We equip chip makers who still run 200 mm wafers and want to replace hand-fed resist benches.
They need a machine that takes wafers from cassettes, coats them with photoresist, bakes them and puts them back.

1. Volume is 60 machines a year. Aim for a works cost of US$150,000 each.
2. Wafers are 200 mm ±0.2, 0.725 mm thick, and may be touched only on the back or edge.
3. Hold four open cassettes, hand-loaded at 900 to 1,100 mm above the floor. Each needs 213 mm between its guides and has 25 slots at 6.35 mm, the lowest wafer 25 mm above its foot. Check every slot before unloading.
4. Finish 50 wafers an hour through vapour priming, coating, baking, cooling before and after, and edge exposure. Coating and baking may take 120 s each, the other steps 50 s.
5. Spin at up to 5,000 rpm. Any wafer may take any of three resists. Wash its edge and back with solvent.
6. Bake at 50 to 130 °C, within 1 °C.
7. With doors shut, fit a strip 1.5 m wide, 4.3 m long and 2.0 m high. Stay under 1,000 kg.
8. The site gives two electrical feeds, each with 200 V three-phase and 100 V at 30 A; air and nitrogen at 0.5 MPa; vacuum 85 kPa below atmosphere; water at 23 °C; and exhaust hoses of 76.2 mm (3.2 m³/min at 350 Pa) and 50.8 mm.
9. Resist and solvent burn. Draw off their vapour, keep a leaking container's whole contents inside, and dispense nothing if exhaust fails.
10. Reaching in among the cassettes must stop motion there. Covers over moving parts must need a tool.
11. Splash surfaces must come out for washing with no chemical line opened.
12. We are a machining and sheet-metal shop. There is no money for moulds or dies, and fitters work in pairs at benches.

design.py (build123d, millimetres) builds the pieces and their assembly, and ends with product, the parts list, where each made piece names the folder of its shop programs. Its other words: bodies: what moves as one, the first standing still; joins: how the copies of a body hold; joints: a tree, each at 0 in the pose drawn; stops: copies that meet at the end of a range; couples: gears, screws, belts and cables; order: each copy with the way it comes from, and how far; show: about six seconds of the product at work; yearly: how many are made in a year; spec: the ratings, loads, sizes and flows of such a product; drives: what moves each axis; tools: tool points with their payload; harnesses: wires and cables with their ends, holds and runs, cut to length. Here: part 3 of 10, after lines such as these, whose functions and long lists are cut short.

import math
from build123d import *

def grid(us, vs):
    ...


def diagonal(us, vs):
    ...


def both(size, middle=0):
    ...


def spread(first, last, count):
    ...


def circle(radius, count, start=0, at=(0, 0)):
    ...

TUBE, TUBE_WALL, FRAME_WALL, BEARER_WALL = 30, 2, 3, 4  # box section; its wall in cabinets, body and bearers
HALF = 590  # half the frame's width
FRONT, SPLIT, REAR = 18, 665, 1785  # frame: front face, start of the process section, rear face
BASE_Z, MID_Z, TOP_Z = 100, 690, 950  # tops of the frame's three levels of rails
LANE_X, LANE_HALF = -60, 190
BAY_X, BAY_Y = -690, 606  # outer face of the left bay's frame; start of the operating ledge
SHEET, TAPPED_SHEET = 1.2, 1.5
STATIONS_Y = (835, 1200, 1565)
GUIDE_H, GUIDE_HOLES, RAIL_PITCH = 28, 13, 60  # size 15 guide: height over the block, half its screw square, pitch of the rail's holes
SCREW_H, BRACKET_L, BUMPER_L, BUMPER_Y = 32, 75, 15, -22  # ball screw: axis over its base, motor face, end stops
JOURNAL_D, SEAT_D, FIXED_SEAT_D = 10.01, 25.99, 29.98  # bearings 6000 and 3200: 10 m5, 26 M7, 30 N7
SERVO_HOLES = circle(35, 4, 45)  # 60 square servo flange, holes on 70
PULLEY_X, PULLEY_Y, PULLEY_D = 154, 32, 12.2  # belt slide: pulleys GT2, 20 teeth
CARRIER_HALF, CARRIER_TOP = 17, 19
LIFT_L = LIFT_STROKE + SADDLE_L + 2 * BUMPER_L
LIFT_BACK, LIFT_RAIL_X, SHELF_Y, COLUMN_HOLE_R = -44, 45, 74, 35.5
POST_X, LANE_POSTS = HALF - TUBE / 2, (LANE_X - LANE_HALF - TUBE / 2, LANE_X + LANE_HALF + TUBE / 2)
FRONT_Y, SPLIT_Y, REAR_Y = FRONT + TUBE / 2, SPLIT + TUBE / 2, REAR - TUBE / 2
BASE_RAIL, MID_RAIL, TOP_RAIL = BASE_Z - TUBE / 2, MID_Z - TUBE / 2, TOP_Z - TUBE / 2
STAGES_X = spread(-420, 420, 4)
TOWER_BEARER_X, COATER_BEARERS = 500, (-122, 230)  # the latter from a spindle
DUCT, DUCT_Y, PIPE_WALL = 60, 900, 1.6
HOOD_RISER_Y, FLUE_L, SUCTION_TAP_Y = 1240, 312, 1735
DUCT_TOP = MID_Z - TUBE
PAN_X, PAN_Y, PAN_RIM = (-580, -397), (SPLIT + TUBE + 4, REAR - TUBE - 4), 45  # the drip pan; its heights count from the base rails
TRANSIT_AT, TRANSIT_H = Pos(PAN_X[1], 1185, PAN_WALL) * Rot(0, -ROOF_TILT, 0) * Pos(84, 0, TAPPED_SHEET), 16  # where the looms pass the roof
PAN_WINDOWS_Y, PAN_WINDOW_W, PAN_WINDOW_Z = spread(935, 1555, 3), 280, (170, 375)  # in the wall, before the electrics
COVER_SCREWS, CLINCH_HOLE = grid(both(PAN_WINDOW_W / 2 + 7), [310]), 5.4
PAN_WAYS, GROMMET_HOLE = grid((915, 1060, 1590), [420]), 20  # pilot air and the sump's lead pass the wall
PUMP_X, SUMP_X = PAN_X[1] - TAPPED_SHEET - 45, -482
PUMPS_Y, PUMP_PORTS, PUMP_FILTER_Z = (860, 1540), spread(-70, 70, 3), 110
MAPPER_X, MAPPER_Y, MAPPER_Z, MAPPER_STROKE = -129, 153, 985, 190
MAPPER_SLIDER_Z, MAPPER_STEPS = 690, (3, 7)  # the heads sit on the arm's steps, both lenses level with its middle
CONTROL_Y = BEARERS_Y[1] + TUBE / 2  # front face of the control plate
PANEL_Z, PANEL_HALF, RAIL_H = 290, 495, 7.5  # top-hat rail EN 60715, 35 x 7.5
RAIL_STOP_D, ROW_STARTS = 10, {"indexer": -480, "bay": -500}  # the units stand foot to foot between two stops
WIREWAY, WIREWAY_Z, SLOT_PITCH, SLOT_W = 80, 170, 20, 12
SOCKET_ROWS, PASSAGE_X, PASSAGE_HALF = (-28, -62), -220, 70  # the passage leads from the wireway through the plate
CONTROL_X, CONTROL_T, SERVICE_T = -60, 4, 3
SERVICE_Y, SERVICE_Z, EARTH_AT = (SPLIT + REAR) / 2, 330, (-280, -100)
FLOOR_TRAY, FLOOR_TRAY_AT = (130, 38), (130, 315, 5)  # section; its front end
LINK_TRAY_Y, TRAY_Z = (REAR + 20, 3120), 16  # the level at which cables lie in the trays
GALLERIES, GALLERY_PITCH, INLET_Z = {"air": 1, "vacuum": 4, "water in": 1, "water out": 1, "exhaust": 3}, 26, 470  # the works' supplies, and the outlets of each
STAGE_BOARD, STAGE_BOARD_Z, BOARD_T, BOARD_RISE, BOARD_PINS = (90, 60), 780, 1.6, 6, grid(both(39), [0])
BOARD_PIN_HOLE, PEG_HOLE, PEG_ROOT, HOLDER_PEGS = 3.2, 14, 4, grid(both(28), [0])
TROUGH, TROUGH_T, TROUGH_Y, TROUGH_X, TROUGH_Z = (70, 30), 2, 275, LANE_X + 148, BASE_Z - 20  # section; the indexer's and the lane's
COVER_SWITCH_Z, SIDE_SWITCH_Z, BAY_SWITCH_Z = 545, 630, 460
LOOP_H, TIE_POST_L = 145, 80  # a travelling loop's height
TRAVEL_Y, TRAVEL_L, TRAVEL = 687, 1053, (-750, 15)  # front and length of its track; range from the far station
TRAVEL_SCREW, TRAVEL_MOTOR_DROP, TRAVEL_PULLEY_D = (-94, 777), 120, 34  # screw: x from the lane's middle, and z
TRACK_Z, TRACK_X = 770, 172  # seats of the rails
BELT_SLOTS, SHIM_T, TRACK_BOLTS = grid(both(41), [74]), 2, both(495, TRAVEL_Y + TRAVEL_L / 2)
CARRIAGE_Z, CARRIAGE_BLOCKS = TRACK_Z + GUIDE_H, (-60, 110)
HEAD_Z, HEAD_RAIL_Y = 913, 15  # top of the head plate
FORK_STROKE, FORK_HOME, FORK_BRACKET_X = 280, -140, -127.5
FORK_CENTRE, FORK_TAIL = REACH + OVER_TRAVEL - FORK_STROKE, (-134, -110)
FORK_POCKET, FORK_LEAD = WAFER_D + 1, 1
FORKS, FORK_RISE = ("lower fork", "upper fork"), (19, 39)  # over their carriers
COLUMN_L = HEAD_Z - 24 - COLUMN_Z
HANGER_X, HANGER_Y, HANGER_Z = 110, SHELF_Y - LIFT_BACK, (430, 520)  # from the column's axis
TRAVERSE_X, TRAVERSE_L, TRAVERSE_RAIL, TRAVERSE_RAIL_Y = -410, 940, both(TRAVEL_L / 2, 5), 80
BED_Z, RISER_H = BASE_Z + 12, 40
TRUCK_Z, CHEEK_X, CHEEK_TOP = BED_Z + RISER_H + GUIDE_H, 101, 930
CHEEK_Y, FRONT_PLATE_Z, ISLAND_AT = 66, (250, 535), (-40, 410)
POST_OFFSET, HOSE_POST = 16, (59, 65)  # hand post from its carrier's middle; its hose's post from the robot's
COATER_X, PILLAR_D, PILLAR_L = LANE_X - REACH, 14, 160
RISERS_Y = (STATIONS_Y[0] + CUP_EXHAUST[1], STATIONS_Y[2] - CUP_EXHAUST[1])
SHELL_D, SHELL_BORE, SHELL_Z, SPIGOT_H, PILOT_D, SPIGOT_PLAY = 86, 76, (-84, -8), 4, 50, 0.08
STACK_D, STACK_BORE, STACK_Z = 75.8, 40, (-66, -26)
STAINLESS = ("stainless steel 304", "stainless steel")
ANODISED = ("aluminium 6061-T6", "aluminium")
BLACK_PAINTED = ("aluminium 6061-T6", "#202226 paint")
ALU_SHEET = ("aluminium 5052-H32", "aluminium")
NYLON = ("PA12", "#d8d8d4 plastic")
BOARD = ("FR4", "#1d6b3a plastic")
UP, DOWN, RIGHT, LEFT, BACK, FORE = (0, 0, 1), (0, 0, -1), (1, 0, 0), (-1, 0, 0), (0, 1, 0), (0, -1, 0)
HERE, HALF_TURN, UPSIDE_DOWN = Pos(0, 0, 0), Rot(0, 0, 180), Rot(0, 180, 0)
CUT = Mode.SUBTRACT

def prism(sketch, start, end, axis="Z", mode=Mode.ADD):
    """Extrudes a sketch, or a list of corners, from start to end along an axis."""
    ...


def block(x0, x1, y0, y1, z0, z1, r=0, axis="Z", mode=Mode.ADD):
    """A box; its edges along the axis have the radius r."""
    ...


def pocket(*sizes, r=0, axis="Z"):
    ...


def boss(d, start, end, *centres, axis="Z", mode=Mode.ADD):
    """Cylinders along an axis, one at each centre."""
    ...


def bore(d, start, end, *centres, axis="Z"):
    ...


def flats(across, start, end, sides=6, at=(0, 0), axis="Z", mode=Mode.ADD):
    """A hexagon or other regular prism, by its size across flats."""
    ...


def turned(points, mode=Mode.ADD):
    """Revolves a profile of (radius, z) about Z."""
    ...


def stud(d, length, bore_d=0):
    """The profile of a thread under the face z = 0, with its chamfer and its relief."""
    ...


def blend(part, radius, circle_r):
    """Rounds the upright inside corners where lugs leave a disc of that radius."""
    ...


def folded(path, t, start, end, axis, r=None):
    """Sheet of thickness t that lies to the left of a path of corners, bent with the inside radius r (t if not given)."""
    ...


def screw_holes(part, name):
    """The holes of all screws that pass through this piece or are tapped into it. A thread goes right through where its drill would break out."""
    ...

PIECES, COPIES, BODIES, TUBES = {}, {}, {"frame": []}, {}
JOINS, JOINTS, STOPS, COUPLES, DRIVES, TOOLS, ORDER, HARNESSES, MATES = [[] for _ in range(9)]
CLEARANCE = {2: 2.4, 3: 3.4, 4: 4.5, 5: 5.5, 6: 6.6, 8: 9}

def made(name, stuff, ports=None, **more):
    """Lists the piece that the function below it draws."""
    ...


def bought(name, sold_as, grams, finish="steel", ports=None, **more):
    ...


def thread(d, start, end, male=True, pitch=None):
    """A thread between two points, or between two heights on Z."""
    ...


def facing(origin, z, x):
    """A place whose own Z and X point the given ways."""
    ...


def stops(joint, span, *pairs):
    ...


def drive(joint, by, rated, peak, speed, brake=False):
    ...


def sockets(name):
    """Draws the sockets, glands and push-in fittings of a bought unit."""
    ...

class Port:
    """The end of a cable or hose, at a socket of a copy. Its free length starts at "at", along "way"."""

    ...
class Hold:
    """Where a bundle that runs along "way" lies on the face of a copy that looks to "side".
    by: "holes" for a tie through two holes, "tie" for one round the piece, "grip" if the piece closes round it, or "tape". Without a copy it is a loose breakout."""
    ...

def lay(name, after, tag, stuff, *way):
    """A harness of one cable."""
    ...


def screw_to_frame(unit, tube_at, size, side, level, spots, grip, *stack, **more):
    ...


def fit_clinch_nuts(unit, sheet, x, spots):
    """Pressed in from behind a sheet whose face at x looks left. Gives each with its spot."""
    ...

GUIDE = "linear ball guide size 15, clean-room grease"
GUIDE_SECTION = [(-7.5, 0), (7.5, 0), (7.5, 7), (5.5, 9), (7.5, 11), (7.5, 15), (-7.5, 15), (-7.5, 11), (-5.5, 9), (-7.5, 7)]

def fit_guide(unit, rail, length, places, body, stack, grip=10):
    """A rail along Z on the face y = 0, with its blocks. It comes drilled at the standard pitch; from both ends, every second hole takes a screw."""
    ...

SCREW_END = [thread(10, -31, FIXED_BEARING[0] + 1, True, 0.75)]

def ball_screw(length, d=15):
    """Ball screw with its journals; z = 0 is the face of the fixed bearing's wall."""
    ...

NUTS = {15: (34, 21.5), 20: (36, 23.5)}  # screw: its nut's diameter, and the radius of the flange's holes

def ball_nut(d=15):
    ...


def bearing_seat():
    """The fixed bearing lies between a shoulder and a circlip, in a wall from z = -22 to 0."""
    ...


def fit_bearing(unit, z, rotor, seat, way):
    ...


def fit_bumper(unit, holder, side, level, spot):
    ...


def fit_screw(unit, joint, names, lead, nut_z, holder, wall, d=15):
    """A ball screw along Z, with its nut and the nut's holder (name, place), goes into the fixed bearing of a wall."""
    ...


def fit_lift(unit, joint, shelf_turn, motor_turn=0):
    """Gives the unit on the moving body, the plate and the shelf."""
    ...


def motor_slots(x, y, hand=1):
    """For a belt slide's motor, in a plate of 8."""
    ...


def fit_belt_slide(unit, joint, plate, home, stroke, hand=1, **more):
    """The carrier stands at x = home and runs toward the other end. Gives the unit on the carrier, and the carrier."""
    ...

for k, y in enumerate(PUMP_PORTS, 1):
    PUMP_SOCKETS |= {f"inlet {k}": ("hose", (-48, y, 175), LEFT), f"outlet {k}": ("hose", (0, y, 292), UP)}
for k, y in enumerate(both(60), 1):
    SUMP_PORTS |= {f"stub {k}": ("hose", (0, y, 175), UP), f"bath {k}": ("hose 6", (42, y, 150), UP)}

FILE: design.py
def fit_services(machine, frame):
    bench = machine.aside("exhaust", Pos(COATER_X, 0, DUCT_TOP))
    bearers = [frame(machine, (COATER_X, y, DUCT_TOP)) for y in (STATIONS_Y[0] + COATER_BEARERS[1], STATIONS_Y[2] - COATER_BEARERS[0])]
    duct = bench.put("Exhaust duct", (0, DUCT_Y, 0), weld=bearers)
    bench.put("Duct cap", (0, DUCT_Y, 0), way=FORE, weld=duct)
    end = bench.at(facing((0, REAR - TUBE, -DUCT / 2), BACK, RIGHT))
    end.put("Duct outlet", (0, 0, 2), weld=end.put("Duct end", weld=duct))
    bench.put("Exhaust riser", *[(0, y, 0) for y in RISERS_Y], weld=duct)
    bench.put("Flue", (0, HOOD_RISER_Y, 0), weld=duct)  # draws off the air that the cups don't take; it stands 20 over the deck, so that spills stay out
    tap = facing((DUCT / 2, SUCTION_TAP_Y, -DUCT / 2), RIGHT, UP)
    bench.at(tap).hole(duct, "tap", (0, 0, 0), DOWN, 5, 5)
    machine.fit(bench, [(0, 0, -FLUE_L - 8), (0, 950, 0)])
    machine.put("Exhaust switch", bench.place * tap, way=[(25, 0, 0), (0, 100, 0)])
    bench, wall = machine.aside("pump tray", Pos(0, 0, BASE_Z)), PAN_X[1] - TAPPED_SHEET
    rails = [frame(machine, (x, STATIONS_Y[1], BASE_Z)) for x in (-POST_X, LANE_POSTS[0])]
    tray = bench.put("Drip pan")
    for y, side in zip(PAN_Y, (FORE, BACK)):
        bench.put("Drip pan end", (0, y + side[1], 0), way=side, weld=tray, rests=rails)
    bench.put("Drip edge", (wall, 0, 0), way=LEFT, weld=tray)
    nuts = {y: fit_clinch_nuts(bench, tray, wall, [(y + u, z) for u, z in COVER_SCREWS]) for y in PAN_WINDOWS_Y}
    roof = bench.at(TRANSIT_AT)
    roof.screw("button 4x12", DOWN, 0, grid([0], both(100)), TAPPED_SHEET, tray, roof.put("Loom transit"))
    bench.put("Tube grommet", *[facing((wall + 2, *spot), LEFT, UP) for spot in PAN_WAYS], way=LEFT, snap=tray)
    for y in PUMPS_Y:
        bench.screw("button 4x8", RIGHT, wall, grid(both(90, y), [120]), TAPPED_SHEET, tray, bench.put("Resist pump", (PUMP_X, y, TAPPED_SHEET)))
        bench.put("Resist filter", *[facing((PUMP_X - 45, y + v, TAPPED_SHEET + PUMP_FILTER_Z), LEFT, UP) for v in PUMP_PORTS], way=LEFT)
    bench.put("Drain sump", (SUMP_X, STATIONS_Y[1], TAPPED_SHEET), rests=tray)
    bench.put("Leak probe", facing((-535, 1345, TAPPED_SHEET), UP, BACK), glue=tray)
    for y in (*PAN_WINDOWS_Y[::2], PAN_WINDOWS_Y[1]):
        cover = bench.put("Splash cover", (wall, y, 0), way=[(-2, PAN_WINDOWS_Y[1] - y, 0), (-18, 0, 0), (0, 0, 25), (-200, 0, 0)])
        for nut, spot in nuts[y]:
            bench.screw("button 4x8", LEFT, wall, [spot], SHEET, cover, nut)
    machine.fit(bench, [(0, 0, 5), (-500, 0, 0)])


# ================================================================ Electric panels: units on a rail, and a wireway above their sockets

RAIL_UNITS = {}  # piece: width, depth, height
RAIL_CLAW = [(-RAIL_H, 17.5), (1 - RAIL_H, 17.5), (1 - RAIL_H, 16.9), (-2, 18), (-2, 19), (-RAIL_H - 10, 19), (-RAIL_H - 10, 21), (-RAIL_H, 21)]


def railed(name, sold_as, grams, finish, size, **kinds):
    """Lists a unit that clips on the rail. kinds: its sockets, which stand in rows on its top; with a count they are numbered."""
    labels = {}
    for label, kind in kinds.items():
        labels |= {label: kind} if isinstance(kind, str) else {f"{label} {k + 1}": kind[0] for k in range(kind[1])}
    RAIL_UNITS[name], places = size, grid(range(SLOT_PITCH - size[0] // 2, size[0] // 2, SLOT_PITCH), SOCKET_ROWS)
    return bought(name, sold_as, grams, finish, {label: (labels[label], (*places[k], size[2] / 2), UP) for k, label in enumerate(labels)})


def rail_unit(name, slits=0):
    """A case on a foot with two claws behind the rail's lips, and slits in its front. The foot is the wider, and so keeps an air gap."""
    wide, deep, high = RAIL_UNITS[name]
    claw = RAIL_CLAW + [(-RAIL_H, high / 2), (-deep, high / 2, 4)]
    with BuildPart() as part:
        prism(claw + [(y, -z, *r) for y, z, *r in claw[::-1]], *both(wide / 2 - 2), "X")
        block(*both(wide / 2), -RAIL_H - 8, -RAIL_H, -15, 15)
        for x in spread(*both(wide / 2 - 10), slits) if slits else []:
            pocket(*both(1, x), -deep, 3 - deep, *both(0.35 * high))
        sockets(name)
    return part.part


@railed("Control rack", "card rack with processor, motion and field bus cards, 24 V 60 W", 3200, "#b9bcc0 paint", (280, 140, 130),
        supply="Mini-Fit 2x2", guard="Micro-Fit 2x2", link=("RJ45", 4), bus=("Micro-Fit 2x2", 8))
def make_control_rack():
    return rail_unit("Control rack", 14)


@railed("Servo amplifier", "servo amplifier, 3 axes, 200 V, 400 W each, with brake supply and safe torque off", 2800, "#d9d6cb plastic", (140, 135, 130),
        mains="Mini-Fit 2x2", stop="Micro-Fit 2x2", link=("RJ45", 2), motor=("Mini-Fit 2x3", 3), encoder=("Micro-Fit 2x3", 3), onward="Micro-Fit 2x2")
def make_servo_amplifier():
    return rail_unit("Servo amplifier", 12)


@railed("Stepper driver", "stepper driver, 5 axes, 24 V 1.5 A each, with enable input", 900, "#303236 paint", (120, 100, 120),
        link=("RJ45", 2), stop="Micro-Fit 2x2", supply="Mini-Fit 2x2", motor=("Micro-Fit 2x4", 5))
def make_stepper_driver():
    return rail_unit("Stepper driver", 10)


@railed("Power supply", "switching power supply 100 V to 24 V, 300 W", 1500, "aluminium", (60, 120, 130), mains="ferrule", output="ferrule")
def make_power_supply():
    return rail_unit("Power supply", 5)


@railed("Safety relay", "safety controller 24 V 5 W, for light curtain, cover switches and stop buttons", 450, "#e0b820 plastic", (140, 100, 100),
        supply="Mini-Fit 2x2", state="Micro-Fit 2x2", stop=("Micro-Fit 2x2", 4), curtain=("Micro-Fit 2x2", 2), cover=("Micro-Fit 2x2", 4))
def make_safety_relay():
    return rail_unit("Safety relay", 4)


@railed("Terminal strip", "terminal strip, 12 groups of 4 ways, with earth terminals and 5 A fuses, 600 V", 500, "#9a9da2 plastic", (140, 72, 70), group=("ferrule", 12))
def make_terminal_strip():
    return rail_unit("Terminal strip", 24)


@railed("Temperature controller", "temperature controller, 3 zones, with solid-state relays 200 V 5 A", 1300, "#303236 plastic", (100, 110, 120),
        mains="ferrule", link="RJ45", heater=("Mini-Fit 2x2", 3), sensor=("Micro-Fit 2x2", 3))
def make_temperature_controller():
    return rail_unit("Temperature controller", 8)


@railed("Valve manifold", "field bus valve manifold, 24 V 8 W: six 5/2 and three 3/2 valves, a vacuum valve with pressure switch, fourteen inputs", 1500, "#c9ccd0 plastic", (220, 75, 70),
        air="hose 6", vacuum="hose 6", valve=("hose pair", 6), reeds=("Micro-Fit 2x2", 6), bus="Micro-Fit 2x2", chuck="hose 6", pilots="hose trio", flow="Micro-Fit 2x2")
def make_valve_manifold():
    return rail_unit("Valve manifold", 11)


@railed("Air set", "filter regulator 0.41 MPa with lockable dump valve and four outlets, on a rail foot", 800, "#c9ccd0 paint", (80, 75, 70), inlet="hose 6", outlet=("hose 6", 4))
def make_air_set():
    with BuildPart() as part:
        add(rail_unit("Air set"))
        boss(42, -110, -35, (0, -45))
        boss(34, -110, -75, axis="Y")
    return part.part


@railed("Isolator", "lockable circuit breaker, 3 poles, 200 V 10 A, with earth terminal", 380, "#e4e6e6 plastic", (60, 72, 90), line="ferrule", load="ferrule")
def make_isolator():
    with BuildPart() as part:
        add(rail_unit("Isolator"))
        block(-22, 22, -84, -72, 2, 12, r=2, axis="X")
    return part.part


def top_hat(length):
    half = [(0, 13.5), (1 - RAIL_H, 13.5), (1 - RAIL_H, 17.5), (-RAIL_H, 17.5), (-RAIL_H, 12.5), (-1, 12.5)]
    prism(half + [(y, -z) for y, z in half[::-1]], *both(length / 2), "X")


@bought("Mounting rail", "top-hat rail EN 60715, 35 x 7.5, cut to 990", 330, "zinc steel")
def make_mounting_rail():
    with BuildPart() as part:
        top_hat(2 * PANEL_HALF)
        screw_holes(part, "Mounting rail")
    return part.part


@bought("Rail stop", "round stand-off 10 x 16, with a stud M4 x 6 and a hexagon socket, stainless", 10, "stainless steel", threads=[thread(4, -6, 0)])
def make_rail_stop():
    # Screws the rail down, and ends the row of units on it
    with BuildPart() as part:
        turned([(0, -6), (2, -6), (2, 0), (RAIL_STOP_D / 2, 0), (RAIL_STOP_D / 2, 15.5), (RAIL_STOP_D / 2 - 0.5, 16), (0, 16)])
        flats(4, 12, 16, mode=CUT)
    return part.part


def fit_row(unit, rail, plate, start, names):
    """Clips units on a rail from x = start on, between two stops. Gives their copies by their names."""
    pieces, row, x = [name.rstrip(" 12") for name in names], {}, start
    ends = (start - RAIL_STOP_D / 2, start + sum(RAIL_UNITS[piece][0] for piece in pieces) + RAIL_STOP_D / 2)
    unit.tap(plate, 4, 6.5, FORE, 0, grid(ends, [0]), listed=False)
    for end in ends:
        unit.hole(rail, "clear", (end, -1, 0), BACK, CLEARANCE[4], 1)
    unit.put("Rail stop", *[facing((end, -1, 0), FORE, RIGHT) for end in ends], way=FORE, travel=10)
    for name, piece in zip(names, pieces):
        row[name] = unit.put(piece, (x + RAIL_UNITS[piece][0] / 2, 0, 0), way=FORE, snap=rail)
        x += RAIL_UNITS[piece][0]
    return row


def passage(x=0, z=0):
    pocket(*both(PASSAGE_HALF, x + PASSAGE_X), -3, 6, *both(30, z + WIREWAY_Z), r=10, axis="Y")


@bought("Wireway", "slotted wiring duct 80 x 80, self-adhesive, cut to 990", 750, "#8f9499 plastic", material="PVC")
def make_wireway():
    with BuildPart() as part:
        block(*both(PANEL_HALF), -WIREWAY, 0, *both(WIREWAY / 2, WIREWAY_Z))
        pocket(*both(PANEL_HALF), 2 - WIREWAY, -2, *both(WIREWAY / 2 - 2, WIREWAY_Z))
        pocket(*both(PANEL_HALF), -WIREWAY, -2, *both(WIREWAY / 2 - 12, WIREWAY_Z))
        with BuildSketch() as slots:
            with Locations(*grid(range(15 - PANEL_HALF, PANEL_HALF, SLOT_PITCH), [-WIREWAY / 2 - 2])):
                Rectangle(SLOT_W, WIREWAY)
        extrude(slots.sketch, WIREWAY_Z + WIREWAY, mode=CUT)
        passage()
    return part.part


@bought("Earth stud", "earth stud M5 with cup point, serrated washer and nuts, brass", 5, "brass", {"ring": ("ring M5", (0, 0, 4), RIGHT)}, threads=[thread(5, -4, 0)])
def make_earth_stud():
    # Its washer bites the plate or the motor's shell
    with BuildPart() as part:
        boss(5, STACK_D / 2 - SHELL_D / 2 + 1, 14)
        flats(8, 0, 4)
        flats(8, 5, 9)
    return part.part


@bought("Cover switch", "inductive safety switch M12 x 1, 24 V, two outputs, with lock nut", 30, "stainless steel", {"lead": ("lead", (0, 0, 14), UP)}, threads=[thread(12, -44, 0, pitch=1)])
def make_cover_switch():
    # Screwed through a post; it senses the panel before it
    with BuildPart() as part:
        boss(12, -44, 14)
        flats(17, 0, 4)
    return part.part


def fit_cover_switch(unit, frame, at, inward):
    """at: on the inner face of a post."""
    post = frame(unit, at)
    for wall in (0, TUBE - FRAME_WALL):
        unit.hole(post, "tap", Vector(at) - Vector(inward) * wall, -Vector(inward), 12, FRAME_WALL + 2, pitch=1)
    aside = [Vector(inward) * 48, (0, math.copysign(110, SERVICE_Y - at[1]), 0), Vector(inward) * -250]
    return unit.put("Cover switch", Location(Plane(at, z_dir=inward)), way=aside if inward[0] else inward)


@made("Service plate", STAINLESS)
def make_service_plate():
    # Walls a bay off from the lane, and carries the bay's panel
    with BuildPart() as part:
        block(*both(PANEL_HALF + 20), 0, SERVICE_T, BASE_Z - SERVICE_Z, MID_Z - TUBE - SERVICE_Z, r=4, axis="Y")
        passage()
        screw_holes(part, "Service plate")
    return part.part


@made("Loop trough", STAINLESS)
def make_loop_trough():
    # A robot's flat cable rolls in it; a chain would shed dust
    with BuildPart() as part:
        (left, right), high = both(TROUGH[0] / 2), TROUGH[1]
        folded([(left, high), (left, 0), (right, 0), (right, high)], TROUGH_T, *both(HALF - TUBE), "X")
        screw_holes(part, "Loop trough")
    return part.part


@made("Floor tray", STAINLESS)
def make_floor_tray():
    # Hangs by four ears from the cross rails, and leads cables and tubes under the body
    with BuildPart() as part:
        (left, right), (_, y, z) = both(FLOOR_TRAY[0] / 2), FLOOR_TRAY_AT
        high = BASE_Z - TUBE - z
        folded([(left, high), (left, 0), (right, 0), (right, high)], TAPPED_SHEET, 0, LINK_TRAY_Y[0] + 50 - y, "Y")
        for start, end in ((0, SPLIT + 5), (SPLIT + 25, REAR - 20), (REAR, LINK_TRAY_Y[1])):
            pocket(left, right, start - y, end - y, FLOOR_TRAY[1], 2 * high, r=5, axis="X")
        screw_holes(part, "Floor tray")
    return part.part


@made("Link tray", STAINLESS)
def make_link_tray():
    # Laps round the floor tray's end, and runs on between the cabinets
    with BuildPart() as part:
        (left, right), high = both(FLOOR_TRAY[0] / 2 + 2), FLOOR_TRAY[1] + TAPPED_SHEET
        folded([(left, high), (left, 0), (right, 0), (right, high)], TAPPED_SHEET, 0, LINK_TRAY_Y[1] - LINK_TRAY_Y[0], "Y")
        screw_holes(part, "Link tray")
    return part.part


OUTLETS = {f"{medium} {k + 1}": (-42 - 16 * k, n * GALLERY_PITCH) for n, (medium, count) in enumerate(GALLERIES.items()) for k in range(count)}
INLETS = grid([-12], [n * GALLERY_PITCH for n in range(len(GALLERIES))])


@made("Inlet manifold", ANODISED, {label: ("hose", (-24, *spot), LEFT) for label, spot in OUTLETS.items()},
      threads=[thread(6, (-24, *spot), (-16, *spot), False) for spot in OUTLETS.values()] + [thread(10, (x, 0, z), (x, -10, z), False, 1) for x, z in INLETS])
def make_inlet_manifold():
    # The works' hoses screw into its rear face, ports M10 x 1; each gallery has its outlets, M6, in the side
    with BuildPart() as part:
        block(-24, 0, -105, 0, -26, INLETS[-1][1] + 26, r=3, axis="X")
        bore(10, -10, 0, *INLETS, axis="Y")
        for inlet, count in zip(INLETS, GALLERIES.values()):
            bore(9, -32 - 16 * count, 0, inlet, axis="Y")
        bore(6, -24, -12, *OUTLETS.values(), axis="X")
        screw_holes(part, "Inlet manifold")
    return part.part

@bought("Flow meter", "water flow meter 0.5 to 5 L/min with needle valve and low-flow switch 24 V, swivel stud M6, for tube 6", 45, "stainless steel",
        {"inlet": ("hose 6", (0, 0, 44), UP), "switch": ("lead", (-9, 0, 30), LEFT)}, threads=[thread(6, -6, 0)])
def make_flow_meter():
    # In the cooling water's return
    with BuildPart() as part:
        turned([(0, -6), (3, -6), (3, 0), (6, 0), (6, 6), (0, 6)])
        block(-9, 9, -9, 9, 6, 44, r=2)
        boss(10, 9, 20, (0, 16), axis="X")
        sockets("Flow meter")
        bore(4, -6, 44)
    return part.part


@made("Tie post", STAINLESS, threads=[thread(5, -7, 0)])
def make_tie_post():
    # Takes the moving end of a lift's cable loop
    with BuildPart() as part:
        turned([*stud(5, 7), (4, 0), (4, TIE_POST_L - 1), (3, TIE_POST_L), (0, TIE_POST_L)])
        bore(3, -4, 4, (0, 15), axis="X")
    return part.part


def hang_tie_post(unit, holder, z, spot):
    unit.tap(holder, 5, 8, DOWN, z, [spot])
    unit.put("Tie post", Pos(*spot, z) * UPSIDE_DOWN, way=DOWN, travel=10)


class Panel:
    """Fits a rail with its units, and a wireway, on a plate, and gives the ways through the wireway."""

    def __init__(self, unit, plate, thick, start, *names):
        self.unit, self.plate, self.thick, self.laid = unit, plate, thick, 0
        middle = start + PANEL_HALF - 1.5 * RAIL_STOP_D
        rail = unit.put("Mounting rail", (middle, 0, 0), way=FORE)
        unit.screw("button 4x6", FORE, 0, [(middle, 0)], 1, rail, plate)
        self.inside = {"in": unit.put("Wireway", way=FORE, glue=plate)}
        self.units = fit_row(unit, rail, plate, start, names)
        self.last = self.units[names[-1]]

    def port(self, name, label):
        return Port(self.units[name], label)

    def lane(self, *ends):
        """The next free lane of the wireway, level with each of the ends: ports, holds, or places (x, y) of the panel."""
        self.laid += 1
        spots = [end if isinstance(end, tuple) else tuple((self.unit.place.inverse() * Pos(end.at)).position)[:2] for end in ends]
        return [self.inside] + [self.unit.point((x, y, WIREWAY_Z + 4 * (self.laid % 5) - 4)) for x, y in spots]

    def link(self, tag, stuff, source, load):
        """A cable between two of its units, each (name, socket)."""
        a, b = self.port(*source), self.port(*load)
        lay(f"{source[0]} to {load[0]}".lower(), self.last, tag, stuff, a, *self.lane(a, b), b)

    def upward(self, name, label, x, y):
        """From a socket out of the wireway's upper slot at x."""
        port = self.port(name, label)
        return [port, *self.lane(port, (x, y)), self.unit.point((x, y, WIREWAY_Z + WIREWAY / 2 + 20))]

    def breakout(self, x):
        """Where cables that leave by the upper slots become a bundle."""
        return Hold(self.unit, (x, SOCKET_ROWS[1], WIREWAY_Z + WIREWAY / 2 + 15), UP)

    def top_tie(self, x, rise=65):
        """Holds a single cable that leaves the wireway upward."""
        return Hold(self.unit, (x, 0, WIREWAY_Z + rise), UP, self.plate, FORE)

    def front_tie(self, x, by="holes"):
        """Holds what comes down out of the wireway, on its way to the floor."""
        return Hold(self.unit, (x, 0, 85), DOWN, self.plate, FORE, by)

    def toward(self, name, label, hold):
        """From a socket along the wireway to a breakout or a front tie."""
        port = self.port(name, label)
        x, y, _ = (self.unit.place.inverse() * Pos(hold.at)).position
        return [port, *self.lane(port, (x, min(y, -14))), hold]

    def passage_tie(self, rise):
        """Gathers what comes through the passage, just beside it."""
        return Hold(self.unit, (PASSAGE_X - 95, self.thick, WIREWAY_Z + rise), LEFT, self.plate, BACK, "tape")

    def back_tie(self, shift=0):
        """Holds what has come through the passage, on the back of the plate."""
        return Hold(self.unit, (PASSAGE_X - 120 - shift, self.thick, WIREWAY_Z - 110), DOWN, self.plate, BACK)

    def through(self, name, label, tie):
        """From a socket through the passage to a tie on the back."""
        port, behind = self.port(name, label), self.thick + 8
        (x, y, _), (down, _, level) = (tuple((self.unit.place.inverse() * Pos(end.at)).position) for end in (port, tie))
        before = [(PASSAGE_X + PASSAGE_HALF + 5, y)] if x >= PASSAGE_X + 2 * PASSAGE_HALF else [(PASSAGE_X + 40, SOCKET_ROWS[1]), (PASSAGE_X + 40, behind)]
        if not tie.way.Z:
            return [port, *self.lane(port, *before), self.unit.point((PASSAGE_X - 45, behind, level)), tie]
        return [port, *self.lane(port, *before, (PASSAGE_X - 45, behind), (down, behind)), tie]


# ================================================================ Control plate and mapper drives, behind the front panels

MAPPER = "ball screw slide actuator 40 wide, stroke 190, lead 6, with 42 stepper motor and home sensor"


@made("Control plate", ALU_SHEET)
def make_control_plate():
    # Carries the controls, and walls them off from the robot
    with BuildPart() as part:
        block(*both(HALF - TUBE - 1), 0, CONTROL_T, BASE_Z - TUBE + 2, TOP_Z - 2, r=4, axis="Y")
        passage(CONTROL_X, PANEL_Z)
        screw_holes(part, "Control plate")
    return part.part


@bought("Mapper actuator", MAPPER, 950, "aluminium", ports={"motor": ("gland", (9, SOCKET_ROWS[0], -115), DOWN)})
def make_mapper_actuator():
    # Runs along Z, on the face y = 0
    with BuildPart() as part:
        block(-20, 20, -20, 0, -45, MAPPER_STROKE + 35)
        block(-21, 21, -42, 0, -115, -45, r=4)
        pocket(-15, 15, -16, -6, -25, MAPPER_STROKE + 25)
        pocket(-12, 12, -20, -16, -25, MAPPER_STROKE + 25)
        screw_holes(part, "Mapper actuator")
        sockets("Mapper actuator")
    return part.part


@bought("Mapper slider", MAPPER, 150)
def make_mapper_slider():
    with BuildPart() as part:
        block(-15, 15, -16, -6, -25, 25)
        block(-12, 12, -28, -16, -25, 25)
        screw_holes(part, "Mapper slider")
    return part.part


@made("Mapper post", ANODISED)
def make_mapper_post():
    # Rises through the deck's slot
    with BuildPart() as part:
        foot, top = CONTROL_Y - 28 - MAPPER_Y, MAPPER_Z - MAPPER_SLIDER_Z
        prism([(-10, -25), (foot, -25), (foot, 25), (15, 25, 5), (15, top), (-15, top), (-15, 35), (-10, 25, 10)], -5, 5, "X")
        screw_holes(part, "Mapper post")
    return part.part


STAGE_PLUGS = {"J1": (0, -1), "J2": (22, 1), "J3": (-7, 1), "J4": (-28, 1)}  # bus, keypad, seating switch, mapper beam: x, and the edge


@made("Stage board", BOARD, {ref: ("board", (x, edge * (STAGE_BOARD[1] / 2 + 3), 5), (0, edge, 0)) for ref, (x, edge) in STAGE_PLUGS.items()})
def make_stage_board():
    # Puts a stage's keys, lamps, seating switch and mapper beam on the field bus
    with BuildPart() as part:
        block(*both(STAGE_BOARD[0] / 2), *both(STAGE_BOARD[1] / 2), 0, BOARD_T, r=2)
        bore(BOARD_PIN_HOLE, 0, BOARD_T, *BOARD_PINS)
    return part.part


@made("Board holder", NYLON)
def make_board_holder():
    # Two pegs, each a solid pilot between two sprung fingers, snap into the plate, and two hooks over the board
    with BuildPart() as part:
        (half, deep), top, r = [size / 2 for size in STAGE_BOARD], BOARD_RISE + BOARD_T + 0.1, PEG_HOLE / 2
        with BuildPart(mode=Mode.PRIVATE) as peg:
            turned([(r - 1.4, PEG_ROOT), (r - 0.1, PEG_ROOT), (r - 0.1, -CONTROL_T), (r + 0.35, -CONTROL_T), (r - 0.4, -CONTROL_T - 3), (r - 1.4, -CONTROL_T - 3)])
            block(*both(PEG_HOLE), -2, 2, -CONTROL_T - 3, PEG_ROOT, mode=Mode.INTERSECT)
            block(-3.5, 3.5, *both(r - 0.15), -CONTROL_T, 0, r=3.4)
        block(*both(half + 2), *both(deep - 2), 0, 2, r=3)
        block(*both(half - 2), -8, 8, 2, BOARD_RISE)
        boss(2.8, BOARD_RISE, top + 1, *BOARD_PINS)
        for hand in (1, -1):
            block(*both(1.5, hand * (half - 3.5)), *both(deep - 2), 2, BOARD_RISE)
            prism([(hand * (half + x), z) for x, z in ((0.2, 2), (1.3, 2), (1.3, top + 3), (0.3, top + 3), (-0.5, top + 0.4), (-0.5, top), (0.2, top))], -8, 8, "Y")
        for x, _ in HOLDER_PEGS:
            pocket(*both(r + 1.5, x), -3, 3, 0, PEG_ROOT)
        with Locations(*HOLDER_PEGS):
            add(peg.part)
    return part.part


def fit_controls(machine, frame):
    """Gives the indexer's panel and the four mapper posts."""
    panel, posts = machine.at(Pos(0, CONTROL_Y, 0)), []
    plate = panel.put("Control plate", way=[(0, 150, 0), (0, 0, 950)])
    screw_to_frame(panel, frame, "button 4x8", BACK, 0, grid(spread(-500, 500, 3), [BASE_RAIL, TOP_RAIL]), CONTROL_T, plate)
    for k, stage in enumerate(STAGES_X, 1):
        unit, joint = panel.at(Pos(stage + MAPPER_X, 0, MAPPER_SLIDER_Z)), f"mapper {k}"
        moving = unit.joint(joint, "slide", (0, -11, 0), UP, (0, MAPPER_STROKE))
        pair = unit.put("Mapper actuator", way=[(0, -20, 0), (80, 0, -60), (0, -250, 0)]), moving.put("Mapper slider", way=None)
        unit.screw("button 4x6", FORE, 0, grid([0], [40, 200]), 2, pair[0], plate, sunk=4)
        posts.append(moving.put("Mapper post", (0, MAPPER_Y - CONTROL_Y, 0), way=[(0, -10, 0), (0, 0, 350)]))
        moving.screw("cap 4x45", FORE, -28, grid([0], both(14)), CONTROL_Y - 18 - MAPPER_Y, posts[-1], pair[1])
        stops(joint, (0, MAPPER_STROKE), pair)
        drive(joint, pair, 100, 150, 100)
        seat = panel.at(facing((stage, 0, STAGE_BOARD_Z), FORE, RIGHT))
        for x, y in HOLDER_PEGS:
            seat.hole(plate, "clear", (x, y, 0), DOWN, PEG_HOLE, CONTROL_T)
        seat.put("Stage board", (0, 0, BOARD_RISE), snap=seat.put("Board holder", snap=plate))
    for x in both(POST_X):
        fit_cover_switch(machine, frame, (x, FRONT + TUBE, COVER_SWITCH_Z), BACK)
    for x, y in grid([HALF - TUBE], (SPLIT_Y, REAR_Y)) + grid([BAY_X + TUBE], (BAY_Y + TUBE / 2, REAR_Y)):
        fit_cover_switch(machine, frame, (x, y, SIDE_SWITCH_Z), LEFT if x > 0 else RIGHT)
    fit_cover_switch(machine, frame, (BAY_X + TUBE, FRONT_Y, BAY_SWITCH_Z), RIGHT)
    machine.put("Loop trough", (0, TROUGH_Y, TROUGH_Z), way=DOWN, weld=[frame(machine, (x, TROUGH_Y, BASE_RAIL)) for x in both(POST_X)])
    units = "Power supply", "Isolator", "Terminal strip", "Safety relay", "Stepper driver", "Servo amplifier", "Control rack"
    return Panel(panel.at(Pos(CONTROL_X, 0, PANEL_Z)), plate, CONTROL_T, ROW_STARTS["indexer"], *units), posts


def fit_bay_panels(machine, frame):
    """Gives the panel under the tower, which serves the main robot too, and that under the coaters."""
    panels, (left, right) = [], LANE_POSTS
    for rail_x, x, turn, units in ((right, right + TUBE / 2, 90, ("Isolator", "Temperature controller", "Terminal strip", "Valve manifold", "Air set", "Stepper driver", "Servo amplifier")),
                                   (left, left + TUBE / 2 - SERVICE_T, -90, ("Valve manifold 2", "Stepper driver", "Terminal strip", "Servo amplifier", "Valve manifold 1"))):
        unit = machine.at(Pos(x, SERVICE_Y, SERVICE_Z) * Rot(0, 0, turn))
        plate = unit.put("Service plate", way=[(0, 150, 0), (0, 0, 950)], weld=[frame(machine, (rail_x, SERVICE_Y, z)) for z in (BASE_RAIL, MID_RAIL)])
        panels.append(Panel(unit, plate, SERVICE_T, ROW_STARTS["bay"], *units))
    machine.put("Floor tray", FLOOR_TRAY_AT, way=DOWN, weld=[frame(machine, (TROUGH_X, y, BASE_RAIL)) for y in (SPLIT_Y, REAR_Y)])
    machine.put("Loop trough", Pos(TROUGH_X, SERVICE_Y, BASE_Z) * Rot(0, 0, 90), weld=[frame(machine, (TROUGH_X, y, BASE_Z)) for y in (SPLIT_Y, REAR_Y)])
    panels[0].unit.tap(panels[0].plate, 5, 6, FORE, 0, [EARTH_AT], listed=False)
    panels[0].unit.put("Earth stud", facing((EARTH_AT[0], 0, EARTH_AT[1]), FORE, LEFT), way=FORE)
    inlet = machine.put("Inlet manifold", (HALF - TUBE, REAR, INLET_Z), way=LEFT)
    screw_to_frame(machine, frame, "cap 4x30", LEFT, HALF - TUBE, grid([REAR_Y], (INLET_Z - 17, INLET_Z + INLETS[-1][1] + 17)), 24, inlet)
    machine.put("Flow meter", COPIES[inlet] * facing((-24, *OUTLETS["water out 1"]), LEFT, BACK), way=LEFT)
    return panels


# ================================================================ Main robot: travel along the lane, lift, turn and two forks

TURN_ACTUATOR = "hollow strain wave servo actuator, 50:1, 5 N m, cross-roller output"


@made("Track beam", ANODISED)
def make_track_beam():
    # An angle along Z: its web is screwed to the frame over shims, its head carries a rail against a datum edge
    with BuildPart() as part:
        web = LANE_HALF - SHIM_T - TRACK_X
        prism([(-12, 2), (-7.5, 2), (-7.5, 0), (web, 0), (web, MID_Z - TUBE - TRACK_Z), (web - 8, MID_Z - TUBE - TRACK_Z), (web - 8, -24, 3), (-12, -24)], *both(TRAVEL_L / 2))
        screw_holes(part, "Track beam")
    return part.part


@bought("Track shim", "slotted laminated shim 25 x 25, stainless, 4 thick, peeled to the gap in steps of 0.05", 8, "stainless steel")
def make_track_shim():
    # Takes up the welded frame's error, so that the screws don't bend the track
    with BuildPart() as part:
        block(*both(SHIM_T / 2), -12.5, 12.5, -12.5, 12.5, r=2, axis="X")
        pocket(-SHIM_T, SHIM_T, -3.3, 3.3, -20, 3.3, r=3.2, axis="X")
    return part.part


@made("Track front plate", ANODISED)
def make_track_front_plate():
    # Joins the beams and holds the screw's fixed bearing; the motor passes its notch. Z is the screw's axis
    with BuildPart() as part:
        middle = TRAVEL_SCREW[0]
        block(middle - 186, middle + 186, -113, 52, -22, 0, r=3)
        pocket(middle - 145, middle + 35, -130, -35, -22, 0, r=12)
        pocket(middle - 150, middle + 35, -130, 20, -22, -14, r=20)
        pocket(-33, 33, -130, 33 - TRAVEL_MOTOR_DROP, -22, 0, r=6)
        bearing_seat()
        screw_holes(part, "Track front plate")
    return part.part


@made("Track rear plate", ANODISED)
def make_track_rear_plate():
    # Holds the floating bearing
    with BuildPart() as part:
        block(TRAVEL_SCREW[0] - 186, TRAVEL_SCREW[0] + 186, -40, 40, 0, 12, r=3)
        bore(SEAT_D, 0, 12)
        screw_holes(part, "Track rear plate")
    return part.part


@made("Travel motor plate", BLACK_PAINTED)
def make_travel_motor_plate():
    # Hangs the motor under the screw; its slots tension the belt
    with BuildPart() as part:
        block(-50, 50, -36, 90, 0, 6, r=4)
        bore(50, 0, 6)
        with BuildSketch():
            with Locations(*BELT_SLOTS):
                SlotCenterToCenter(6, CLEARANCE[5], rotation=90)
        extrude(amount=6, mode=CUT)
        screw_holes(part, "Travel motor plate")
    return part.part


@made("Track bracket", ALU_SHEET)
def make_track_bracket():
    # An angle on the front plate
    with BuildPart() as part:
        folded([(-11, 28), (-11, 0), (11, 0)], 2, -41, 41, "X")
        screw_holes(part, "Track bracket")
    return part.part


@bought("Travel rail", GUIDE, 1600)
def make_travel_rail():
    with BuildPart() as part:
        prism(GUIDE_SECTION, 0, TRAVEL_L)
        screw_holes(part, "Travel rail")
    return part.part


@bought("Travel ball screw", "ball screw 20, lead 20", 2450, threads=SCREW_END)
def make_travel_ball_screw():
    # With a root of 17 and 920 free it may run at 3000 rpm; top speed is 2400
    with BuildPart() as part:
        ball_screw(TRAVEL_L, 20)
    return part.part


@bought("Travel ball nut", "ball screw 20, lead 20", 240)
def make_travel_ball_nut():
    with BuildPart() as part:
        ball_nut(20)
        screw_holes(part, "Travel ball nut")
    return part.part


def travel_pulley(hole):
    turned([(hole / 2, -46), (19, -46), (19, -45), (TRAVEL_PULLEY_D / 2, -45), (TRAVEL_PULLEY_D / 2, -34), (19, -34), (19, -33), (hole / 2, -33)])


@bought("Screw pulley", "timing pulley 22 teeth, T5, clamp bore 8", 35, "aluminium")
def make_screw_pulley():
    with BuildPart() as part:
        travel_pulley(8)
    return part.part


@bought("Motor pulley", "timing pulley 22 teeth, T5, clamp bore 14", 30, "aluminium")
def make_motor_pulley():
    with BuildPart() as part:
        travel_pulley(14)
    return part.part


@bought("Travel belt", "timing belt T5 x 10 x 350, urethane", 8, "#b8862c plastic", material="rubber PU")
def make_travel_belt():
    with BuildPart() as part:
        with BuildSketch(Plane.XY.offset(-44.5)):
            SlotCenterToCenter(TRAVEL_MOTOR_DROP, TRAVEL_PULLEY_D + 3)
            SlotCenterToCenter(TRAVEL_MOTOR_DROP, TRAVEL_PULLEY_D, mode=CUT)
        extrude(amount=10)
    return part.part


@made("Travel nut block", ANODISED)
def make_travel_nut_block():
    # Hangs under the carriage
    with BuildPart() as part:
        block(-29, 29, -24, CARRIAGE_Z - TRAVEL_SCREW[1], -50, 0)
        bore(NUTS[20][0] + 0.2, -50, 0)
        screw_holes(part, "Travel nut block")
    return part.part


@made("Travel carriage", ANODISED)
def make_travel_carriage():
    # The column rises through it, the lift hangs under it
    with BuildPart() as part:
        home = STATIONS_Y[-1]
        block(*both(LANE_HALF - 1), TRAVEL_Y + BUMPER_L - home - TRAVEL[0], TRAVEL_Y + TRAVEL_L - BUMPER_L - home - TRAVEL[1], 0, 12, r=6)
        bore(90, 0, 12)
        pocket(70, 140, -80, 110, 0, 12, r=15)
        screw_holes(part, "Travel carriage")
    return part.part


@made("Column", ANODISED)
def make_column():
    # A tube of 80 x 9; the head's cables run inside
    with BuildPart() as part:
        turned([(31, 0), (39.5, 0), (40, 0.5), (40, COLUMN_L - 0.5), (39.5, COLUMN_L), (31, COLUMN_L)])
        screw_holes(part, "Column")
    return part.part


@bought("Turn actuator", TURN_ACTUATOR, 900, "#1c1d20 paint", ports={"power": ("gland", (18, 0, -65), DOWN), "encoder": ("gland", (-18, 0, -65), DOWN)})
def make_turn_actuator():
    with BuildPart() as part:
        turned([(10, -65), (30.5, -65), (30.5, 0), (40, 0), (40, 6), (20, 6), (20, -10), (10, -10)])
        screw_holes(part, "Turn actuator")
        sockets("Turn actuator")
    return part.part


@bought("Turn flange", TURN_ACTUATOR, 200)
def make_turn_flange():
    with BuildPart() as part:
        turned([(10, -10), (20, -10), (20, 6.5), (27, 6.5), (27, 16), (10, 16)])
        screw_holes(part, "Turn flange")
    return part.part


@made("Head plate", ANODISED)
def make_head_plate():
    # Carries both fork slides
    with BuildPart() as part:
        block(-173, 173, -66, 66, -8, 0, r=5)
        pocket(-7, 7, -50, 50, -8, -3, r=6)  # the leads come out of the hollow flange by this groove
        for hand in (1, -1):
            motor_slots(PULLEY_X, hand * (HEAD_RAIL_Y + PULLEY_Y), hand)
        screw_holes(part, "Head plate")
    return part.part


@made("Head lid", STAINLESS)
def make_head_lid():
    # Keeps the slides' dust from the wafers
    with BuildPart() as part:
        block(-171, 171, -66, 66, 0, SHEET, r=5)
        screw_holes(part, "Head lid")
    return part.part


@bought("Lid spacer", "hexagon spacer M3 x 28, male and female, stainless", 5, "stainless steel", threads=[thread(3, -6, 0)])
def make_lid_spacer():
    with BuildPart() as part:
        flats(5.5, 0, 28)
        boss(3, -6, 0)
        screw_holes(part, "Lid spacer")
    return part.part


def fork_screws(hand):
    return diagonal(both(6, sum(FORK_TAIL) / 2), both(9 * hand))


def fork_bracket(hand, out, rise):
    """A C that reaches from the carrier round the lid, and for the upper fork round the lower one."""
    corners = [(29, 0), (out, 0, 2), (out, rise, 2), (-16, rise), (-16, rise - 6), (out - 6, rise - 6, 3), (out - 6, 5, 3), (29, 5)]
    prism([(hand * c[0], *c[1:]) for c in corners], *FORK_TAIL, "X")
    bore(6.5, rise - 7, rise, *grid([FORK_BRACKET_X], [hand * 33, hand * 41]))  # a key's way to the screws below


@made("Lower fork bracket", ANODISED)
def make_lower_fork_bracket():
    with BuildPart() as part:
        fork_bracket(1, 78, FORK_RISE[0])
        screw_holes(part, "Lower fork bracket")
    return part.part


@made("Upper fork bracket", ANODISED)
def make_upper_fork_bracket():
    with BuildPart() as part:
        fork_bracket(-1, 122, FORK_RISE[1])
        bore(6.5, FORK_RISE[1] - 6, FORK_RISE[1], *fork_screws(1))
        screw_holes(part, "Upper fork bracket")
    return part.part


@made("Fork", ANODISED)
def make_fork():
    # An open ring, wafer pocket 201; the wafer's edge lies on a ledge 3 wide
    with BuildPart() as part:
        turned([(97, 0), (112, 0), (112, 5), (FORK_POCKET / 2 + FORK_LEAD, 5), (FORK_POCKET / 2, 5 - FORK_LEAD), (FORK_POCKET / 2, 2), (97, 2)])
        block(FORK_TAIL[0] - FORK_CENTRE, -108, -16, 16, 0, 5)
        blend(part, 8, 112)
        pocket(60, 120, -120, 120, 0, 5)
        screw_holes(part, "Fork")
    return part.part


@made("Loop hanger", STAINLESS)
def make_loop_hanger():
    # On the back of the lift plate; it takes the end of the travelling loop and the start of the lift's
    with BuildPart() as part:
        foot = BASE_Z + LOOP_H
        folded([(-50, HANGER_Y), (HANGER_X, HANGER_Y), (HANGER_X, -25)], 2, *HANGER_Z, "Z")
        folded([(HANGER_X, HANGER_Z[0]), (HANGER_X, foot - 2), (TROUGH_X - LANE_X + 32, foot - 2)], 2, 80, HANGER_Y - 6, "Y")
        screw_holes(part, "Loop hanger")
    return part.part


def fit_head(head):
    """X is the way the forks reach. Gives the plate and the two brackets."""
    plate, brackets = head.put("Head plate"), []
    carriers = [fit_belt_slide(head.at(Pos(0, hand * HEAD_RAIL_Y, 0) * Rot(0, 0, 90 - 90 * hand)), name, plate, hand * FORK_HOME, FORK_STROKE)[1] for hand, name in zip((1, -1), FORKS)]
    for hand, name, carrier in zip((1, -1), FORKS, carriers):
        arm = head.at(Pos(0, 0, CARRIER_TOP), name)
        brackets.append(arm.put(f"{name.capitalize()} bracket"))
        arm.screw("button 3x8", UP, 0, grid([FORK_BRACKET_X], [hand * 33, hand * 41]), 3, brackets[-1], carrier, sunk=2)
    return plate, brackets


def fit_main_robot(machine, frame):
    robot = machine.aside("main robot", Pos(LANE_X, 0, 0))
    home, joint = STATIONS_Y[-1], "main travel"
    carriage = robot.joint(joint, "slide", (0, home, CARRIAGE_Z), BACK, TRAVEL).at(Pos(0, home, CARRIAGE_Z))
    axis = robot.at(facing((TRAVEL_SCREW[0], TRAVEL_Y, TRAVEL_SCREW[1]), BACK, LEFT))
    front = axis.put("Track front plate")
    first = fit_bumper(robot, front, BACK, TRAVEL_Y, (0, CARRIAGE_Z + 6))
    beams, blocks, beam_ends = [], [], lambda hand: [(hand * (TRACK_X - 5), TRACK_Z - 16), (hand * (TRACK_X + 8), TRACK_Z - 16)]
    for hand in (-1, 1):
        beams.append(robot.put("Track beam", facing((hand * TRACK_X, TRAVEL_Y + TRAVEL_L / 2, TRACK_Z), (0, -hand, 0), (hand, 0, 0))))
        robot.screw("cap 5x20", FORE, TRAVEL_Y, beam_ends(hand), 10, front, beams[-1], sunk=12)
        blocks += fit_guide(robot.at(facing((hand * TRACK_X, TRAVEL_Y, TRACK_Z), BACK, LEFT)), "Travel rail", TRAVEL_L, [home - TRAVEL_Y + y for y in CARRIAGE_BLOCKS], joint, beams[-1:])
    nut_z = home - TRAVEL_Y
    rotor, screw, holder = fit_screw(axis, joint, ("Travel ball screw", "Travel ball nut"), 20, nut_z, ("Travel nut block", (0, 0, nut_z)), front, 20)
    end = axis.aside("track end")
    rear = end.put("Track rear plate", (0, 0, TRAVEL_L))
    last = fit_bumper(end, rear, DOWN, TRAVEL_L, (TRAVEL_SCREW[0], CARRIAGE_Z + 6 - TRAVEL_SCREW[1]))
    JOINS.append([fit_bearing(end, TRAVEL_L, rotor.body, rear, DOWN), screw, "press"])
    axis.fit(end)
    for hand, beam in zip((-1, 1), beams):
        robot.screw("cap 5x16", BACK, TRAVEL_Y + TRAVEL_L, beam_ends(hand), 6.5, rear, beam, sunk=5.5)
    low = axis.at(Pos(0, -TRAVEL_MOTOR_DROP, 0))
    plate = low.put("Travel motor plate", (0, 0, -28), way=DOWN)
    low.screw("cap 5x16", DOWN, -22, BELT_SLOTS, 6, plate, front)
    shaft = low.joint(joint + " motor", "hinge", (0, 0, 0), UP)
    motor = low.put("Servo motor", Pos(0, 0, -22) * UPSIDE_DOWN * HALF_TURN), shaft.put("Servo shaft", Pos(0, 0, -22) * UPSIDE_DOWN, way=None)
    low.screw("cap 4x16", UP, -22, SERVO_HOLES, 8, motor[0], plate)
    pulleys = [shaft.put("Motor pulley", way=DOWN, clamp=motor[1]), rotor.put("Screw pulley", way=DOWN, clamp=screw)]
    belt = axis.put("Travel belt", Pos(0, -TRAVEL_MOTOR_DROP / 2, 0) * Rot(0, 0, 90), way="wound")
    COUPLES.append({"follows": shaft.body, "drive": rotor.body, "between": pulleys, "belt": belt})
    drive(joint, motor, 170, 500, 800)  # 0.64 N m through a belt of 1:1 on a lead of 20
    for x in both(135):
        bracket = robot.put("Track bracket", (x, TRAVEL_Y - 11, TRAVEL_SCREW[1] + 52))
        robot.screw("button 4x8", UP, TRAVEL_SCREW[1] + 52, grid(both(20, x), [TRAVEL_Y - 8]), 2, bracket, front)

    deck = carriage.put("Travel carriage")
    for (x, y), guide in zip(grid(both(TRACK_X), CARRIAGE_BLOCKS), blocks):
        carriage.screw("cap 4x16", UP, 0, diagonal(both(GUIDE_HOLES, x), both(GUIDE_HOLES, y)), 12, deck, guide)
    carriage.screw("cap 4x20", UP, 0, diagonal(both(23, TRAVEL_SCREW[0]), [-42, -20]), 12, deck, holder, travel=60)
    stops(joint, TRAVEL, (deck, first), (deck, last))

    lift = carriage.aside("main lift", Pos(0, SHELF_Y, -LIFT_L - 14) * HALF_TURN)
    rising, back, shelf = fit_lift(lift, "main lift", HERE)
    rising = rising.at(Pos(0, SHELF_Y, BUMPER_L + 12))
    column = rising.put("Column", way=BACK)
    rising.screw("cap 4x20", DOWN, 0, circle(COLUMN_HOLE_R, 4), 12, shelf, column)
    turning = rising.joint("main turn", "hinge", (0, 0, COLUMN_L), UP, (-100, 100))
    actuator = rising.put("Turn actuator", (0, 0, COLUMN_L), travel=80), turning.put("Turn flange", (0, 0, COLUMN_L), way=None)
    rising.screw("cap 4x16", UP, COLUMN_L, circle(COLUMN_HOLE_R, 4), 6, actuator[0], column)
    drive("main turn", actuator, 5, 12, 180)
    hang_tie_post(rising, shelf, -12, (21, 21))
    low = lift.at(lift.place.inverse() * Pos(LANE_X, home, 0))
    low.screw("button 4x8", BACK, HANGER_Y, diagonal(both(32), (HANGER_Z[0] + 30, HANGER_Z[1] - 10)), 2, low.put("Loop hanger", way=BACK), back)
    carriage.fit(lift, DOWN, 200)
    carriage.screw("cap 5x20", UP, 0, grid([-45, 0, 45], [SHELF_Y - LIFT_BACK - 6]), 7, deck, back, sunk=5)

    place = Pos(0, home, HEAD_Z) * Rot(0, 0, -90)
    bench, head = robot.at(body="main turn").aside("robot head", place), robot.at(place, "main turn")
    plate, brackets = fit_head(bench)
    head.fit(bench)
    head.screw("button 4x12", UP, -8, grid(both(20), both(4.75)), 4, plate, actuator[1], sunk=4)
    ends = grid(both(165), [0])
    head.tap(plate, 3, 8, UP, 0, ends)
    spacers = head.put("Lid spacer", *[(x, y, 0) for x, y in ends])
    lid = head.put("Head lid", (0, 0, 28), way=RIGHT, travel=350)
    for spot, spacer in zip(ends, spacers):
        head.screw("button 3x6", UP, 28, [spot], SHEET, lid, spacer)
    for hand, name, bracket, rise in zip((1, -1), FORKS, brackets, FORK_RISE):
        arm = head.at(Pos(0, 0, CARRIER_TOP + rise), name)
        fork = arm.put("Fork", (FORK_CENTRE, 0, 0), way=RIGHT, travel=350)
        arm.screw("cap 3x10", UP, 0, fork_screws(hand), 5, fork, bracket)
        TOOLS.append({"on": fork, "at": arm.point((FORK_CENTRE, 0, 2)), "payload_kg": 0.06})
        MATES.append([fork, "wafer pocket 200", arm.point((FORK_CENTRE, 0, 2)), list(UP)])
    arm.put("Wafer", (FORK_CENTRE, 0, 2), rests=fork)

    machine.fit(robot, UP, 1000)
    for hand, beam in zip((-1, 1), beams):
        for y, way in zip(TRACK_BOLTS, ([(0, 0, 110)], [(0, 0, 35), (0, 200, 0)])):
            machine.put("Track shim", (LANE_X + hand * (LANE_HALF - SHIM_T / 2), y, MID_RAIL), way=way)
        screw_to_frame(machine, frame, "cap 6x16", (-hand, 0, 0), LANE_X + hand * LANE_HALF, grid(TRACK_BOLTS, [MID_RAIL]), 8 + SHIM_T, beam)


# ================================================================ Indexer robot: traverse, lift, reach, centring plates and handover pins


@made("Traverse bed", ANODISED)
def make_traverse_bed():
    # Lies on the frame's side rails
    with BuildPart() as part:
        block(*both(HALF), -100, 100, -12, 0, r=5)
        for x in (-230, 60, 350):
            pocket(*both(120, x), -45, 45, -12, 0, r=15)
        screw_holes(part, "Traverse bed")
    return part.part


@made("Traverse riser", ANODISED)
def make_traverse_riser():
    # Raises a rail over the screw's bracket
    with BuildPart() as part:
        block(-10, 10, -RISER_H, 0, 0, TRAVERSE_RAIL[1] - TRAVERSE_RAIL[0])
        screw_holes(part, "Traverse riser")
    return part.part


@bought("Traverse ball screw", "ball screw 15, lead 20", 1280, threads=SCREW_END)
def make_traverse_ball_screw():
    with BuildPart() as part:
        ball_screw(TRAVERSE_L)
    return part.part


@made("Traverse nut block", ANODISED)
def make_traverse_nut_block():
    with BuildPart() as part:
        block(-26, 26, -27, TRUCK_Z - BED_Z - SCREW_H, -40, 0)
        bore(34.2, -40, 0)
        screw_holes(part, "Traverse nut block")
    return part.part


@made("Traverse carriage", ANODISED)
def make_traverse_carriage():
    with BuildPart() as part:
        block(*both(CHEEK_X + 7), -100, 100, 0, 12, r=3)
        screw_holes(part, "Traverse carriage")
    return part.part


def cheek():
    high = CHEEK_TOP - TRUCK_Z - 12
    prism([(-CHEEK_Y, 0), (CHEEK_Y, 0), (CHEEK_Y, high - 50), (40, high), (-40, high), (-CHEEK_Y, high - 50)], -5, 5, "X")


@made("Lift cheek", ANODISED)
def make_lift_cheek():
    # The robot's left wall
    with BuildPart() as part:
        cheek()
        pocket(-5, 5, -36, 36, 50, 190, r=15, axis="X")
        screw_holes(part, "Lift cheek")
    return part.part


@made("Pin cheek", ANODISED)
def make_pin_cheek():
    # The robot's right wall
    with BuildPart() as part:
        cheek()
        for z in (50, 330):
            pocket(-5, 5, -36, 36, z, z + 240, r=15, axis="X")
        screw_holes(part, "Pin cheek")
    return part.part


@made("Reach plate", ANODISED)
def make_reach_plate():
    with BuildPart() as part:
        block(-171, 173, -18, 64, -8, 0, r=4)
        pocket(-145, -105, 49, 59, -8, 0, r=4.5)  # the vacuum hose comes up here
        motor_slots(PULLEY_X, PULLEY_Y, -1)
        screw_holes(part, "Reach plate")
    return part.part


@made("Hand post foot", ANODISED)
def make_hand_post_foot():
    with BuildPart() as part:
        block(-CARRIER_HALF, POST_OFFSET + 15, -15, 30, 0, 6, r=3)
        screw_holes(part, "Hand post foot")
    return part.part
